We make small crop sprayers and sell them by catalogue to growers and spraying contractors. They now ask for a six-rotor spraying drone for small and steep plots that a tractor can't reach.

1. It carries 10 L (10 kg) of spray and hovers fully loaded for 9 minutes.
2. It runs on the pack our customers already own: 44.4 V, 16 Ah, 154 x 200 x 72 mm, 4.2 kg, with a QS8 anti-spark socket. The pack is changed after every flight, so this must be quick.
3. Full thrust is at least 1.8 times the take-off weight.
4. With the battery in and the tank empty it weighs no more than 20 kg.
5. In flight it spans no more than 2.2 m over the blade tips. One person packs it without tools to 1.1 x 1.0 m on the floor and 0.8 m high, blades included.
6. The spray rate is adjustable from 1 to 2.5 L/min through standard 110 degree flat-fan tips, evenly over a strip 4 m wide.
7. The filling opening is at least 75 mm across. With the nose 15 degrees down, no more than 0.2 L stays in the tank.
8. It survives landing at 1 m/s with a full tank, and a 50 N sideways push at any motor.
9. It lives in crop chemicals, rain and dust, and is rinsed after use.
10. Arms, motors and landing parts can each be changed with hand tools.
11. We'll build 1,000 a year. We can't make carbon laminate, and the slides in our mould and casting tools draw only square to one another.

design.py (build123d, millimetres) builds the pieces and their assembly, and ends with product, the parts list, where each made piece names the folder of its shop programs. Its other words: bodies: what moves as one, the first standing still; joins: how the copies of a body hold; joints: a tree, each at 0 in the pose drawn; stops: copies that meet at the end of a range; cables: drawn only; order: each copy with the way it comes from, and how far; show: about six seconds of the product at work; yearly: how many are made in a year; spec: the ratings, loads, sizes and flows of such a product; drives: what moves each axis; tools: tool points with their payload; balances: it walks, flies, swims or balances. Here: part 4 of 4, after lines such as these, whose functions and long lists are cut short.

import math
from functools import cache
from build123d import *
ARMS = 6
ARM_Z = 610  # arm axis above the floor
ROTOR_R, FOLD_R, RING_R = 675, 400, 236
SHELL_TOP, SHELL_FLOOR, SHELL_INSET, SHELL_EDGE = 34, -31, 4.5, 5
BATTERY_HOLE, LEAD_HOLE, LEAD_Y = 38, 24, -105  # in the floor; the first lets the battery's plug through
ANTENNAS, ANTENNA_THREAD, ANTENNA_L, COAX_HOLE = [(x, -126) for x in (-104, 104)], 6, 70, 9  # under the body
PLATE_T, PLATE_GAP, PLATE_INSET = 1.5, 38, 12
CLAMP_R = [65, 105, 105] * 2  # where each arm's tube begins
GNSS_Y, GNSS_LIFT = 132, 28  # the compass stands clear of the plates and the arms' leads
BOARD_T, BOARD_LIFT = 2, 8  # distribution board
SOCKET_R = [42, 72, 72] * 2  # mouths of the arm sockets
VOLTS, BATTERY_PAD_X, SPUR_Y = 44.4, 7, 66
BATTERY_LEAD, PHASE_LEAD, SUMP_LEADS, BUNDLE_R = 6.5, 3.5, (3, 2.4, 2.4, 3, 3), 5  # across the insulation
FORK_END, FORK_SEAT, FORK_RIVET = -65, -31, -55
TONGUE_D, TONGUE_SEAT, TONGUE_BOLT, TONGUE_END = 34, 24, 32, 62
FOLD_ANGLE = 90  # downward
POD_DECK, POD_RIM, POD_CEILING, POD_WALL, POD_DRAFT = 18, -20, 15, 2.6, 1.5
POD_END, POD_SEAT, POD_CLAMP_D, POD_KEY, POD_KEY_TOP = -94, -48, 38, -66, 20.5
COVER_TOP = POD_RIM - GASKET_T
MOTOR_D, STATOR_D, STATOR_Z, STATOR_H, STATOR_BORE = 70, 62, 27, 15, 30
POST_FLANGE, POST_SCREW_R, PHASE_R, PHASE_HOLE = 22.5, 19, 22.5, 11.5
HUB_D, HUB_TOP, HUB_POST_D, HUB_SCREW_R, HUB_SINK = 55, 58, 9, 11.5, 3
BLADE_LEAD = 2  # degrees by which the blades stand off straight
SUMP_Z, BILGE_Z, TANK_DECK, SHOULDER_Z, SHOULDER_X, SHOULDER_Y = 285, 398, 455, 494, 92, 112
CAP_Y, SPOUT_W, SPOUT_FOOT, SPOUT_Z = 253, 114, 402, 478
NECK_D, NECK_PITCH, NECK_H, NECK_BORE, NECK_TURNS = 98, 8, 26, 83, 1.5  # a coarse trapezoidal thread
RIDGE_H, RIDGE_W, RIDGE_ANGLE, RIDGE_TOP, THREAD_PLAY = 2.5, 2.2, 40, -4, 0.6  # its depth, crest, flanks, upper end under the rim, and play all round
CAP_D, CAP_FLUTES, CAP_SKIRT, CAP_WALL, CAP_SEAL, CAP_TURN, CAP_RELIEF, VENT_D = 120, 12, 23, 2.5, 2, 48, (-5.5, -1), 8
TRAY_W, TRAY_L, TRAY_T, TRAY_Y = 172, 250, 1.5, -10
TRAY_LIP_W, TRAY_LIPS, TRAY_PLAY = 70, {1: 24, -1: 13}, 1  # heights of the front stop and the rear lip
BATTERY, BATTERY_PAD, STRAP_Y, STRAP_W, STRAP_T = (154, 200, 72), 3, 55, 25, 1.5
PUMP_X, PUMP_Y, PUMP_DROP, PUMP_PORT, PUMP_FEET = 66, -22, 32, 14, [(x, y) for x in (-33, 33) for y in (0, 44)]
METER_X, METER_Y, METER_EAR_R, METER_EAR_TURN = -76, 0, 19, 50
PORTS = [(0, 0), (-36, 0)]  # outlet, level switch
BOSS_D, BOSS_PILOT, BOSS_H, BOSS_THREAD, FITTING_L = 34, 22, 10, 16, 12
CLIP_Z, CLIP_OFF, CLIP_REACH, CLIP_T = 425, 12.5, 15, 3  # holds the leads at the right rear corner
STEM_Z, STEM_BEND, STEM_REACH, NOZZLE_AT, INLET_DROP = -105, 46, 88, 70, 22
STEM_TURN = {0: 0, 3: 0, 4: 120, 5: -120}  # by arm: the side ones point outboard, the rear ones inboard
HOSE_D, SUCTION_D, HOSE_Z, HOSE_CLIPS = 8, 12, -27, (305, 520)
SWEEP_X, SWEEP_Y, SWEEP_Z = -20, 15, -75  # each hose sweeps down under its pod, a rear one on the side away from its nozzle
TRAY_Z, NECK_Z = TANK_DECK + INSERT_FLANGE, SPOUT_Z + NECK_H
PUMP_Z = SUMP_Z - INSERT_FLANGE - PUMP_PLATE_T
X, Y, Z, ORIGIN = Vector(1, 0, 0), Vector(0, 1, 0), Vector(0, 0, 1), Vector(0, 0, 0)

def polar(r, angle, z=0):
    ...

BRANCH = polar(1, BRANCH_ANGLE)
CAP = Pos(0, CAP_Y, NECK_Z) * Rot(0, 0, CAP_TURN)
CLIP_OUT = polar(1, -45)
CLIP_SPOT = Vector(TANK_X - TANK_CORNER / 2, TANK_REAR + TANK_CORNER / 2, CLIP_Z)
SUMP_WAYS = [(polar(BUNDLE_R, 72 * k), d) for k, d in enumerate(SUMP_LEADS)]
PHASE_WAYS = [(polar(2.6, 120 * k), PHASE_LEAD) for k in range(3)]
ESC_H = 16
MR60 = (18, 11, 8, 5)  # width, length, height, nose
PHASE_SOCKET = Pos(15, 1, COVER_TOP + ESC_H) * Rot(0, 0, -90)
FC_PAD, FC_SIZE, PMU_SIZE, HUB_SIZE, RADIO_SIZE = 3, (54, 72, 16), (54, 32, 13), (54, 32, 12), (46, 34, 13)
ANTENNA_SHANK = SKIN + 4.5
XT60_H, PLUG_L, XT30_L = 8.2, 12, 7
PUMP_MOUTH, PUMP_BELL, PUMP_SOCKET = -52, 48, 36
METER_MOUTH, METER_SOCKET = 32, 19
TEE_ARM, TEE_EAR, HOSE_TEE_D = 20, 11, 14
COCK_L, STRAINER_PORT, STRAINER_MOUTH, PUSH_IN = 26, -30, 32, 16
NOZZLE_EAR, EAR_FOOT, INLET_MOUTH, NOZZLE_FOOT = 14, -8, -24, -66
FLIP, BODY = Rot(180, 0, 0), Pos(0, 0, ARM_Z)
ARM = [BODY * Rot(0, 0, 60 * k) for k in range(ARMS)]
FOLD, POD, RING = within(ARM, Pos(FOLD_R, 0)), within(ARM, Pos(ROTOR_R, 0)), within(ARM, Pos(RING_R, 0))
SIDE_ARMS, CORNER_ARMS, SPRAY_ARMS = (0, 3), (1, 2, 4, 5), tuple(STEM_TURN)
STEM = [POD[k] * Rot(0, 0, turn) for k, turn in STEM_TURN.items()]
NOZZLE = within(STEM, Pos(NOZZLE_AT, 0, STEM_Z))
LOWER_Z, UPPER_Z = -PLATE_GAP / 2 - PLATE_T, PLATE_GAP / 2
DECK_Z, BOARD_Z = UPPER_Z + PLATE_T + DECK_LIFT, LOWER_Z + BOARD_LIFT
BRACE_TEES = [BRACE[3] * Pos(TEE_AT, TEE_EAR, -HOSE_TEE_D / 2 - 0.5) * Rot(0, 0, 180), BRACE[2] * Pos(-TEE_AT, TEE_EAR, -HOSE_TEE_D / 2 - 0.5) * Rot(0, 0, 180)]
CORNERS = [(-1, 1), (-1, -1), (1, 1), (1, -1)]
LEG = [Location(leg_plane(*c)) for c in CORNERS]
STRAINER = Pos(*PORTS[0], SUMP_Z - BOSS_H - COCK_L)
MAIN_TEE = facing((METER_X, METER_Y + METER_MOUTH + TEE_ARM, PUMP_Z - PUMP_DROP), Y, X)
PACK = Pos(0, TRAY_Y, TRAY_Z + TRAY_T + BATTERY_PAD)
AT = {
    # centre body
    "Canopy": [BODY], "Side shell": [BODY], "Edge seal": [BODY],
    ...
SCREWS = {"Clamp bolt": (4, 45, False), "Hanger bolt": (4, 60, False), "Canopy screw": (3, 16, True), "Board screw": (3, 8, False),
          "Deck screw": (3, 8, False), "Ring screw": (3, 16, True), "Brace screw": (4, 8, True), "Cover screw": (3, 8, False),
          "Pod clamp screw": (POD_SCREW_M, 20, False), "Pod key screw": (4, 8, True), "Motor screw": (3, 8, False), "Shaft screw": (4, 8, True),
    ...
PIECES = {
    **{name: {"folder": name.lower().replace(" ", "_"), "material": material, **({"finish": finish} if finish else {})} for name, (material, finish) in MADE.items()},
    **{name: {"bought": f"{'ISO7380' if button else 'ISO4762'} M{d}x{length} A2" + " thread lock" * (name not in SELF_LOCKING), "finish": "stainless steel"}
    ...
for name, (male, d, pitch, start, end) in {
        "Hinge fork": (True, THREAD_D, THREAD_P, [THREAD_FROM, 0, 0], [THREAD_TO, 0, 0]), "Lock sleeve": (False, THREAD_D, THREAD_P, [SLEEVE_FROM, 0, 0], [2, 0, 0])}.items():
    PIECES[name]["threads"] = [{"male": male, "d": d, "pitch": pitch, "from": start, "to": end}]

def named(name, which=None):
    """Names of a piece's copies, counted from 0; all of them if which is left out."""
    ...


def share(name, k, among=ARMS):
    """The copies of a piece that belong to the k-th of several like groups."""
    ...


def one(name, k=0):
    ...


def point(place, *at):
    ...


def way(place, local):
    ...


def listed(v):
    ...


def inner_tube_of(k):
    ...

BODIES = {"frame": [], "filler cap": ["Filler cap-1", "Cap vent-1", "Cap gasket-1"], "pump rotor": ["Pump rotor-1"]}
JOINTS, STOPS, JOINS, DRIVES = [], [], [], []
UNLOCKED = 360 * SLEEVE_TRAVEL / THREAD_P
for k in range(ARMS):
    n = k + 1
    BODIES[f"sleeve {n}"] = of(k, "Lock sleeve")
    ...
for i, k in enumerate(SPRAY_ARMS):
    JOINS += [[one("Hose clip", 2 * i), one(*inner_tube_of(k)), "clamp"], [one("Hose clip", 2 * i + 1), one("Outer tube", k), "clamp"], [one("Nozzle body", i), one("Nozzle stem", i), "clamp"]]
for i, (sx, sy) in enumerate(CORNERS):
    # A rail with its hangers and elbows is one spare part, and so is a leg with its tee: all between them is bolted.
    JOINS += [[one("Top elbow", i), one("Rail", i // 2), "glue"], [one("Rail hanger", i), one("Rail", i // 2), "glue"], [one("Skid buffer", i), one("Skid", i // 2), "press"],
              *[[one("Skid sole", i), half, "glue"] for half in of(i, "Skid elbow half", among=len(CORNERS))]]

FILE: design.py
JOINS += [*[[copy, "Lower plate-1", "press"] for copy in named("Clinch nut") + named("Board standoff")], *[[copy, "Upper plate-1", "press"] for copy in named("Deck nut")],
          *[[copy, "Side shell-1", "press"] for copy in ("Battery grommet-1", "Lead grommet-1")], ["Edge seal-1", "Side shell-1", "glue"],
          *[[copy, "Upper plate-1" if i // 2 else "Lower plate-1", "press"] for i, copy in enumerate(named("Coax grommet"))],
          *[[one("Spur socket", i), copy, how] for i in (0, 1) for copy, how in (("Distribution board-1", "solder"), (one("Spur plug", i), "press"))],
          *[[copy, "Tank-1", "press"] for copy in named("Tank insert")], *[[copy, "Tank-1", "weld"] for copy in named("Tank boss")],
          *[[copy, "Deck-1", "glue"] for copy in ("Damping pad-1", "Power module-1", "CAN hub-1")], ["Flight controller-1", "Damping pad-1", "glue"],
          *[[copy, "Upper plate-1", "glue"] for copy in ("Receiver stand-1", "Radio receiver-1")], ["Satellite receiver-1", "Receiver stand-1", "glue"],
          *[[strap, copy, "tie"] for strap in named("Battery strap") for copy in ("Battery-1", "Battery tray-1")], ["Battery plug-1", "Battery-1", "press"],
          ["Battery pad-1", "Battery tray-1", "glue"],
          ["Hose tee-1", "Flow meter-1", "press"], ["Strainer-1", "Outlet cock-1", "press"], ["Cap vent-1", "Filler cap-1", "press"], ["Cap gasket-1", "Filler cap-1", "press"]]
CAP_OFF = 360 * (CAP_SKIRT + RIDGE_TOP + RIDGE_W) / NECK_PITCH
JOINTS += [{"name": "filler cap", "type": "screw", "on": "frame", "moves": "filler cap", "at": listed(CAP.position), "axis": [0, 0, 1], "pitch": NECK_PITCH,
            "range": [0, CAP_OFF], "comes_out": True},
           {"name": "pump", "type": "hinge", "on": "frame", "moves": "pump rotor", "at": listed(AT["Pump rotor"][0].position), "axis": [0, 1, 0]}]
DRIVES.append({"joint": "pump", "by": ["Pump body-1", "Pump rotor-1"], "rated": 0.15, "peak": 0.3, "speed": 3500 * 6})


# Order of assembly

def put(name, which=None, local=Z, travel=30):
    """Steps that bring copies in along an axis of their own; those that come the same way share a step."""
    steps = {}
    for i in range(len(AT[name])) if which is None else which:
        steps.setdefault(tuple(listed(way(AT[name][i], local))), []).append(one(name, i))
    return [{"put": names, "from": list(direction), "travel": travel} for direction, names in steps.items()]


def fasten(name, which=None):
    return put(name, which, Z, SCREWS[name][1] + 4 if name in SCREWS else 12)


def first(name, k=0):
    return [{"put": [one(name, k)]}]


def aside(group, steps, direction, travel):
    return [{"group": group, "steps": steps}, {"put": ["@" + group], "from": listed(direction), "travel": travel}]

def pod_steps(k):
    def bearing(j):
        return [{"put": [one(name, 2 * k + j) for name in ("Bearing outer", "Bearing inner")], "from": [0, 0, -1], "travel": 35}]

    rotor = first("Rotor shaft", k) + put("Bell", [k]) + put("Magnet ring", [k], -Z, 40)
    return [*first("Stator post", k), *bearing(1), *put("Race spacer", [k], -Z), *bearing(0), *put("Stator", [k]), *put("Preload washer", [k]), *aside(f"rotor {k + 1}", rotor, Z, 40),
            *fasten("Shaft washer", [k]), *fasten("Shaft screw", [k]), *put("Pod housing", [k], -Z), *fasten("Motor screw", share("Motor screw", k)),
            *put("Phase bush", [k], -Z, 45), *put("Pod gasket", [k], -Z),
            *aside(f"cover {k + 1}", first("Pod cover", k) + put("Speed controller", [k]) + put("Phase plug", [k], X, 10), -Z, 35), *fasten("Cover screw", share("Cover screw", k))]


def arm_steps(k):
    clips = [[2 * SPRAY_ARMS.index(k) + j] if k in SPRAY_ARMS else [] for j in (0, 1)]
    outer = [*first("Outer tube", k), *put("Hinge tongue", [k], -X, 45), *put("Sleeve O-ring", [k], -Z, 20), *put("Fold heel", [k], -Y, 10), *fasten("Tongue bolt", [k]),
             *fasten("Fold buffer", [k]), *put("Hose clip", clips[1], X, 120),
             *aside(f"pod {k + 1}", pod_steps(k), way(ARM[k], X), 55), *fasten("Pod key screw", [k]), *fasten("Pod clamp screw", share("Pod clamp screw", k))]
    return [*first(*inner_tube_of(k)), *put("Hinge fork", [k], X, 40), *aside(f"outer arm {k + 1}", outer, way(ARM[k], X), 20), *put("Hinge pin", [k], Z, 25),
            *put("Lock sleeve", [k], -X, 360), *fasten("Fork rivet", [k]), *put("Hose clip", clips[0], -X, 250)]


def rail_steps(side):
    ends = [2 * side, 2 * side + 1]
    along = [{"put": [one("Rail hanger", i)], "from": [0, CORNERS[i][1], 0], "travel": 60} for i in ends]
    return [*first("Rail", side), *along, *fasten("Hanger key screw", ends), *put("Top elbow", ends, -X, 40), *fasten("Elbow rivet", ends)]


def leg_steps(end):
    """The cross tube slides up the left leg, and the right leg goes up through its other tee: one socket at a time."""
    pair = left, right = end, end + 2
    bolts = [i for corner in pair for i in share("Branch bolt", corner, len(CORNERS))]
    cross = [*first("Cross tube", end), *put("Cross tee", pair, -BRANCH, 30), *fasten("Branch bolt", bolts), *fasten("Branch nut", bolts)]
    return [*put("Leg", [left], -X, 45), *aside(f"cross tube {end + 1}", cross, way(LEG[left], -X), 250), *put("Leg", [right], -X, 330),
            *fasten("Leg bolt", pair), *fasten("Leg nut", pair), *fasten("Tee rivet", pair)]


def skid_steps(side):
    ends = [2 * side, 2 * side + 1]
    halves = [i for end in ends for i in (2 * end, 2 * end + 1)]
    inboard = [i for i in halves if way(AT["Skid elbow half"][i], Z).Z < 0]
    skid = first("Skid", side) + [{"put": [one("Skid buffer", i)], "from": [0, CORNERS[i][1], 0], "travel": 180} for i in ends]
    return [*put("Skid elbow half", inboard), *aside(f"skid {side + 1}", skid, way(AT["Skid elbow half"][inboard[0]], -Z), 30),
            *put("Skid elbow half", [i for i in halves if i not in inboard]), *fasten("Elbow nut", halves), *fasten("Elbow screw", halves), *put("Skid sole", ends, -Z, 10)]


LOWER, UPPER = range(0, 2 * ARMS, 2), range(1, 2 * ARMS, 2)  # of pieces that each arm has one below and one above
TANK_STEPS = [*first("Tank"), *put("Tank insert", travel=15), *put("Tank boss", local=-Z), *put("Port O-ring", local=-Z), *put("Tank bracket", local=X), *put("Lead clip"),
              *put("Battery tray", travel=60), *put("Battery pad", travel=60), *put("Pump plate", local=-Z), *fasten("Bracket screw"), *fasten("Tank screw"),
              *put("Outlet cock", local=-Z), *put("Level switch", local=-Z), *put("Strainer", local=-Z, travel=20),
              {"put": ["Pump body-1", "Pump rotor-1"], "from": [0, 0, -1], "travel": 20}, *put("Flow meter", local=-Z), *put("Pump screw", travel=70), *put("Hose tee", [0])]
UNDERCARRIAGE_STEPS = [*TANK_STEPS, *aside("left rail", rail_steps(0), Z, 30), *aside("right rail", rail_steps(1), Z, 30), *fasten("Rail bolt"),
                       *leg_steps(0), *leg_steps(1), *skid_steps(0), *skid_steps(1)]
SHELL_STEPS = [*first("Side shell"), *put("Battery grommet", local=-Z), *put("Lead grommet", local=-Z), *put("Side collar", travel=20), *put("Corner collar", travel=25),
               *put("Antenna", local=-Z), *fasten("Antenna nut")]
FLOOR_STEPS = [*first("Lower plate"), *fasten("Clinch nut"), *put("Coax grommet", [0, 1], -Z), *put("Board standoff", local=-Z),
               *aside("board", first("Distribution board") + put("Arm socket") + put("Spur socket", local=X), Z, 20), *fasten("Board screw"),
               *put("Root clamp", LOWER, -Z), *fasten("Arm stop screw", LOWER), *fasten("Cradle screw")]
ROOF_STEPS = [*first("Upper plate"), *fasten("Deck nut"), *put("Coax grommet", [2, 3], -Z), *put("Root clamp", UPPER, -Z), *fasten("Arm stop screw", UPPER)]
DECK_STEPS = [*first("Deck"), *put("Damping pad"), *put("Flight controller"), *put("Power module"), *put("CAN hub")]
ORDER = [
    {"group": "undercarriage", "steps": UNDERCARRIAGE_STEPS}, {"put": ["@undercarriage"]},
    *aside("shell", SHELL_STEPS, Z, 90), *put("Hanger spacer", travel=80), *aside("lower plate", FLOOR_STEPS, Z, 80), *put("Plate post", travel=60),
    *aside("upper plate", ROOF_STEPS, Z, 50), *fasten("Hanger bolt"),
    *[step for k in range(ARMS) for step in aside(f"arm {k + 1}", arm_steps(k), way(ARM[k], X), 120) + fasten("Arm key screw", [k])],
    *fasten("Clamp bolt"), *put("Spur plug", local=X, travel=8),
    *[{"put": [one("Arm plug", k)], "path": [listed(way(ARM[k], move)) for move in (X * 7, Z * 9, X * -10, Z * 8, X * (10 - SOCKET_R[k]), Z * 40)]} for k in range(ARMS)],
    *put("Ring half", LOWER, travel=20), *put("Ring half", UPPER, travel=20), *put("Brace lug", local=-Z, travel=15),
    *fasten("Ring screw"), *fasten("Ring nut"), *put("Brace"), *fasten("Brace screw"), *put("Hose tee", [1, 2], -Z, 15), *fasten("Tee screw"),
    *fasten("Deck post"), *aside("deck", DECK_STEPS, Z, 30), *fasten("Deck screw"), *put("Receiver stand"), *put("Satellite receiver"), *put("Radio receiver"),
    *put("Nozzle stem", local=-Z), *fasten("Stem screw"),
    *[{"put": [one("Nozzle body", i), one("Nozzle cap", i)], "from": listed(way(place, X)), "travel": 35} for i, place in enumerate(NOZZLE)], *fasten("Nozzle screw"),
    *put("Propeller hub"), *fasten("Hub screw"), *fasten("Centre screw"), *put("Blade bush"), *put("Blade washer", range(0, 4 * ARMS, 2)), *put("Blade CW"), *put("Blade CCW"),
    *put("Blade washer", range(1, 4 * ARMS, 2)), *put("Blade spring", range(0, 4 * ARMS, 2), -Z), *put("Blade spring", range(1, 4 * ARMS, 2)),
    *put("Hub link"), *fasten("Blade bolt"),
    *put("Well nut", travel=15), *put("Edge seal"), *put("Canopy", travel=60), *fasten("Sealing washer"), *fasten("Canopy screw"),
    {"put": ["Battery-1"], "path": [[0, 0, TRAY_LIPS[-1] - BATTERY_PAD], [0, -320, 0]]}, *[{"put": [strap], "in_place": "threaded"} for strap in named("Battery strap")], *put("Battery plug", local=-Y),
    {"group": "cap", "steps": first("Filler cap") + put("Cap vent") + put("Cap gasket", local=-Z)},
    {"put": ["@cap"], "path": [[0, 0, CAP_SKIRT + 3], [0, 140, 0]], "lead": NECK_PITCH, "at": listed(CAP.position)},
]


# Supply and wiring
# 44.4 V: battery, 16 Ah, with its own fuse -> anti-spark plug (the isolator) -> two 8 AWG leads -> distribution board: 83 A in loaded hover, 250 A for seconds.
#   The leads and their plug are soldered to the board on the bench, and the plug goes out through the floor.
#   Rotors 1 to 6: sockets J2 to J7 -> XT60 plug -> a twisted pair of 12 AWG wires in the arm, in a braided sleeve at the fold -> 80 A speed controller
#   -> MR60 plug -> three 14 AWG phase leads, looped round the pod so that the cover comes 70 mm down with them plugged in.
#   Each lifts 4.6 kg at 4,500 rpm with 1.2 N m and 14 A, and 9.3 kg at 6,200 rpm with 2.45 N m and 42 A (blades moist, and twisted by their load).
#   Pump: fuse F1, 5 A -> J8 -> XT30 plug -> two 18 AWG wires -> sealed socket of the pump's own driver, 1.4 A.
#   Power module: fuse F2, 2 A -> J9 -> XT30 plug.
# 5 V, 3 A: power module -> flight controller -> satellite receiver, radio receiver and CAN hub -> flow meter and level switch.
# Signals: flight controller outputs 1 to 6 -> a shielded lead in each arm; CAN hub -> pump throttle. Two antennas hang under the body. The radio's disarm command stops the drives.

def lead(d, finish, *stations):
    """stations: body, place, point in that place, direction in that place"""
    return {"d": d, "finish": finish, "through": [[body, listed(point(place, *at)), listed(way(place, Vector(to).normalized()))] for body, place, at, to in stations]}


def u_turn(a, b, out):
    """Stations of a half circle from a to b that bulges toward out."""
    centre, spoke = (Vector(a) + Vector(b)) / 2, (Vector(a) - Vector(b)) / 2
    return [(tuple(centre + spoke * at.X + out * (spoke.length * at.Y)), out * at.X - spoke.normalized() * at.Y) for at in (polar(1, 45 * i) for i in range(5))]


def run(body, place, *stations):
    return [(body, place, at, to) for at, to in stations]


SLACK_FROM, SLACK_STEP, SLACK_R, FOLD_SLEEVE = 140, 22.5, 8.5, 11


def along_arm(k, y, z):
    """Two loose turns in the inner tube give 28 mm of slack, of which folding takes 22; then through the fold and the outer tube."""
    turns = [(polar(SLACK_R, 90 * i - 90), polar(SLACK_R * math.pi / 2, 90 * i)) for i in range(8)]
    coil = [((SLACK_FROM + i * SLACK_STEP, y + at.X, z + at.Y), (SLACK_STEP, to.X, to.Y)) for i, (at, to) in enumerate(turns)]
    by_bolt = (5.5 if y >= 0 else -5.5, 2.2 * z if y else -3)  # the tongue's bolt crosses the tube
    return [*run("frame", ARM[k], *coil, ((FOLD_R + FORK_END, y, z), X), ((FOLD_R - 14, y, z), X)),
            *run(f"arm {k + 1}", FOLD[k], ((14, y, z), X), ((TONGUE_BOLT, *by_bolt), X), ((ROTOR_R - FOLD_R + POD_END, y, z), X))]


RED, DARK, SIGNAL, HOSE, WORLD = "red rubber", "black rubber", "grey rubber", "clear", Pos()
PLUG_Z, FC_Z, PORT_Z = BOARD_Z + BOARD_T + XT60_H / 2, DECK_Z + PLATE_T + FC_PAD + FC_SIZE[2] / 2 - 1, PUMP_Z - PUMP_DROP
SPUR_TOP = BOARD_Z + BOARD_T + 2 * XT30_L
CABLES = []
for k in range(ARMS):
    arm = f"arm {k + 1}"
    for side, colour in ((1, RED), (-1, DARK)):
        CABLES.append(lead(4.2, colour, *run("frame", ARM[k], ((SOCKET_R[k] + PLUG_L, 3.6 * side, PLUG_Z), X), ((max(CLAMP_R) + 2, 3.6 * side, PLUG_Z), X)),
                           *along_arm(k, 2.4 * side, 2), *run(arm, POD[k], ((POD_SEAT, 3 * side, -6), (1, 0, -0.2)), ((-25, 3 * side, -12), X))))
    sx, fy = (1 if k in (0, 1, 5) else -1), 20 * round(math.sin(math.radians(60 * k)))
    CABLES.append(lead(3, SIGNAL, *run("frame", BODY, ((sx * (FC_SIZE[0] / 2 + 1.5), fy, FC_Z), X * sx), ((sx * 41, fy, FC_Z - 13), -Z), ((sx * 41, fy * 1.3, 20), (0, fy / 50, -1))),
                       *run("frame", ARM[k], ((CLAMP_R[k] - 4, 0, 4), X)), *along_arm(k, 0, -1.2), *run(arm, POD[k], ((POD_SEAT, 0, 1), (1, 0, -0.2)), ((-22, 0, COVER_TOP + ESC_H), (1, 0, -1)))))
    CABLES.append(lead(FOLD_SLEEVE, DARK, *run("frame", FOLD[k], ((-45, 0, 1), X), ((-14, 0, 1), X)), *run(arm, FOLD[k], ((14, 0, 1), X), ((18, 0, 1), X))))
    for pole, (at, d) in zip((1, 0, -1), PHASE_WAYS):
        (x, y, _), r = at + X * PHASE_R, 20 + 3.6 * pole
        loop = [(tuple(polar(r, angle, z)), polar(1, angle + 90)) for angle, z in ((60, 7), (120, 7), (180, 7), (250, 6))]
        CABLES.append(lead(d, DARK, *run(arm, POD[k], ((x, y, STATOR_Z - 3), -Z), ((x, y, POD_CEILING - 3), -Z), *loop),
                           *run(arm, POD[k] * PHASE_SOCKET, ((MR60[1], 5 * pole, MR60[2] / 2), -X))))
for side, colour in ((1, RED), (-1, DARK)):
    x, rear, top = BATTERY_PAD_X * side, TRAY_Y - BATTERY[1] / 2 - 28, PACK.position.Z + 40
    CABLES += [lead(BATTERY_LEAD, colour, *run("frame", WORLD, ((x, rear + 25, top), -Y), *u_turn((x, rear, top), (x, rear, top + 50), -Y), ((x, -24, top + 50), Y), ((x, 0, top + 74), Z),
                                            ((x, 0, ARM_Z + BOARD_Z), Z))),
               lead(2, colour, *run("frame", BODY, ((2.5 * side, SPUR_Y, SPUR_TOP), Z), ((2.5 * side, SPUR_Y + 2, 10), (0, 0.5, 1)), ((2.5 * side, 88, 32), Z), ((2.5 * side, 77.5, DECK_Z + 7.5), -Y)))]


def to_sump(finish, start, slot, *end):
    """Out through the shell's rear grommet, over the battery's way out, and down through the clip on the tank: one of five leads side by side."""
    (dx, dy, _), d = SUMP_WAYS[slot]
    x, y, _ = CLIP_SPOT + CLIP_OUT * CLIP_OFF + SUMP_WAYS[slot][0]
    return lead(d, finish, *run("frame", BODY, *start, ((dx, LEAD_Y + dy, LOWER_Z + 4), -Z), ((dx, LEAD_Y + dy, SHELL_FLOOR - 4), -Z)),
                *run("frame", WORLD, ((32, -122 + dy, 556 + dx), (1, -0.6, 0)), ((84, -154 + dy, 553 + dx), (1, -0.6, -0.2)), ((x, y, 490), -Z), ((x, y, 380), -Z),
                     ((100 + dx, -130, SUMP_Z + 20 + dy), (-0.4, 1, -0.8)), *end))


def from_board(x):
    return [((x, -SPUR_Y, SPUR_TOP), Z), ((x, -SPUR_Y - 18, 16), -Y)]


def from_hub(x):
    return [((x, -77.5, DECK_Z + 7), -Y), ((x, -92, 30), -Z)]


def into_pump(y):
    socket = Vector(PUMP_X + PUMP_SOCKET, PUMP_Y - 22 + y, PORT_Z + 12)
    return [(tuple(socket + Vector(22 + y, -30, 4)), (0.2, 1, -0.3)), (tuple(socket), -X)]


CABLES += [to_sump(RED, from_board(2.5), 1, *into_pump(4)), to_sump(DARK, from_board(-2.5), 2, *into_pump(0)), to_sump(SIGNAL, from_hub(-6), 3, *into_pump(-4)),
           to_sump(SIGNAL, from_hub(0), 4, ((0, -70, SUMP_Z - 8), -X), ((METER_X - 35, -25, PORT_Z + 16), Y), ((METER_X - METER_SOCKET, METER_Y, PORT_Z + 16), X)),
           to_sump(SIGNAL, from_hub(6), 0, ((0, -62, SUMP_Z - 16), (-1, 0.4, -0.2)), ((PORTS[1][0], -14, SUMP_Z - BOSS_H - 30), Y), ((*PORTS[1], SUMP_Z - BOSS_H - 16), Z)),
           *[lead(3, SIGNAL, *run("frame", BODY, ((FC_SIZE[0] / 2 + 1.5, s * 27, FC_Z), X), *u_turn((38, s * 27, FC_Z), (38, s * 60, FC_Z - 4.5), X), ((PMU_SIZE[0] / 2 + 1.5, s * 60, FC_Z - 4.5), -X)))
             for s in (1, -1)],
           *[lead(3, SIGNAL, *run("frame", BODY, ((-FC_SIZE[0] / 2 - 1.5, s * 26, FC_Z), -X), ((-40, s * 40, FC_Z), Y * s), ((-34, s * 84, FC_Z - 2), (0.4, s, 0)), ((-4, s * y, z), (0.4, s, 0))))
             for s, y, z in ((1, GNSS_Y - 26.7, UPPER_Z + PLATE_T + GNSS_LIFT + 5), (-1, 116.5, 27))],
           *[lead(2, DARK, *run("frame", BODY, ((math.copysign(RADIO_SIZE[0] / 2 + 1.5, x), -135, 26), X * x), ((0.8 * x, y - 4, 30), X * x), ((x, y, UPPER_Z), -Z),
                                ((x, y, SHELL_FLOOR + ANTENNA_SHANK), -Z))) for x, y in ANTENNAS]]

# Hoses: tank, cock, strainer, pump, flow meter, a tee, one under each rear brace, four nozzles. Their valves open at 0.35 bar; the 110-015 tips give 1.4 L/min at 1 bar and 2.8 at 4 bar, and the 110-01 tips in the kit 1 L/min at 1.2 bar.
# What the tips don't pass at 4.5 bar goes back to the pump's inlet through its bypass valve.
MOUTHS_Y, SUCTION = PUMP_Y + PUMP_MOUTH, point(STRAINER, 0, -STRAINER_MOUTH, STRAINER_PORT)
CABLES += [lead(SUCTION_D, HOSE, *run("frame", WORLD, (tuple(SUCTION), -Y), *u_turn((SUCTION.X, MOUTHS_Y, SUCTION.Z), (PUMP_X + PUMP_PORT, MOUTHS_Y, PORT_Z), -Y))),
           lead(HOSE_D, HOSE, *run("frame", WORLD, *u_turn((PUMP_X - PUMP_PORT, MOUTHS_Y, PORT_Z), (METER_X, MOUTHS_Y, PORT_Z), -Y),
                                   ((METER_X, METER_Y - METER_MOUTH, PORT_Z), Y)))]
for sx, tee, arms in ((1, BRACE_TEES[0], (0, 5)), (-1, BRACE_TEES[1], (3, 4))):
    CABLES.append(lead(HOSE_D, HOSE, *run("frame", MAIN_TEE, ((sx * TEE_ARM, 0, 0), X * sx)),
                       *run("frame", WORLD, ((sx * 105, MAIN_TEE.position.Y + 6 * (1 + sx), PORT_Z), X * sx), ((sx * 146, 40, 350), (0.05 * sx, -0.5, 1)), ((sx * 152, -35, 455), (0.15 * sx, -0.8, 1))),
                       *run("frame", tee, ((0, 0, -TEE_ARM), Z))))
    for k in arms:
        end = 1 if way(tee, X).dot(RING[k].position - tee.position) > 0 else -1
        beside = 1 if way(ARM[k], Y).dot(tee.position) > 0 else -1
        stem, turn = STEM[SPRAY_ARMS.index(k)], STEM_TURN[k]
        CABLES.append(lead(HOSE_D, HOSE, *run("frame", tee, ((end * TEE_ARM, 0, 0), X * end)),
                           *run("frame", ARM[k], ((RING_R, beside * 22, HOSE_Z + 3), (1, -beside, -0.15)), ((HOSE_CLIPS[0] - 12, 0, HOSE_Z), X), ((FOLD_R - 75, 0, HOSE_Z), X),
                                ((FOLD_R - 20, beside * 14, HOSE_Z), X)),
                           *run(f"arm {k + 1}", ARM[k], ((FOLD_R + 45, beside * 14, HOSE_Z), X), ((HOSE_CLIPS[1] - 15, 0, HOSE_Z), X), ((HOSE_CLIPS[1] + 12, 0, HOSE_Z), X)),
                           *run(f"arm {k + 1}", POD[k], ((SWEEP_X, -math.copysign(SWEEP_Y, turn) if turn else 0, SWEEP_Z), (1, 0, -2.5))),
                           *run(f"arm {k + 1}", stem, ((NOZZLE_AT + INLET_MOUTH, 0, STEM_Z - INLET_DROP), X))))


def every(joint, value):
    return {joint.format(n): value for n in range(1, ARMS + 1)}


product = {
    "name": "Six-rotor agricultural spraying drone",
    "yearly": 1000,
    "pieces": PIECES, "bodies": BODIES, "joins": JOINS, "joints": JOINTS, "stops": STOPS, "drives": DRIVES, "cables": CABLES, "order": ORDER,
    "balances": True,
    "tools": [{"on": "Tank-1", "at": [0, 0, 400], "payload_kg": 10}],
    "show": [{"move": {**every("blade {}a", 90 - BLADE_LEAD), **every("blade {}b", -90 - BLADE_LEAD), **every("lock {}", UNLOCKED)}, "seconds": 1},
             {"move": every("fold {}", FOLD_ANGLE), "seconds": 1},
             {"move": every("fold {}", 0), "seconds": 1},
             {"move": {**every("blade {}a", 0), **every("blade {}b", 0), **every("lock {}", 0)}, "seconds": 1},
             {"move": {**every("rotor {}", 2160), "pump": 2160}, "seconds": 3, "steady": True}],
    "spec": {"grams": 15700, "size": [None, None, 710], "volts": VOLTS, "watts": 3700, "run_hours": 0.15,
             "loads": [{"on": one("Propeller hub", k), "newtons": 100, "way": [0, 0, 1], "at": listed(point(POD[k], 0, 0, HUB_TOP))} for k in (0, 1)],  # full thrust on a side arm and a corner arm
             "flows": [{"of": "water", "bar": 0.02, "in": [0, CAP_Y, NECK_Z - 5], "out": listed(SUCTION + Y * 3), "bore": 8},  # filler neck to suction hose
                       {"of": "water", "bar": 4, "in": listed(point(NOZZLE[0], INLET_MOUTH + 3, 0, -INLET_DROP)), "out": listed(point(NOZZLE[0], 0, 0, NOZZLE_FOOT - 20))}]},
}
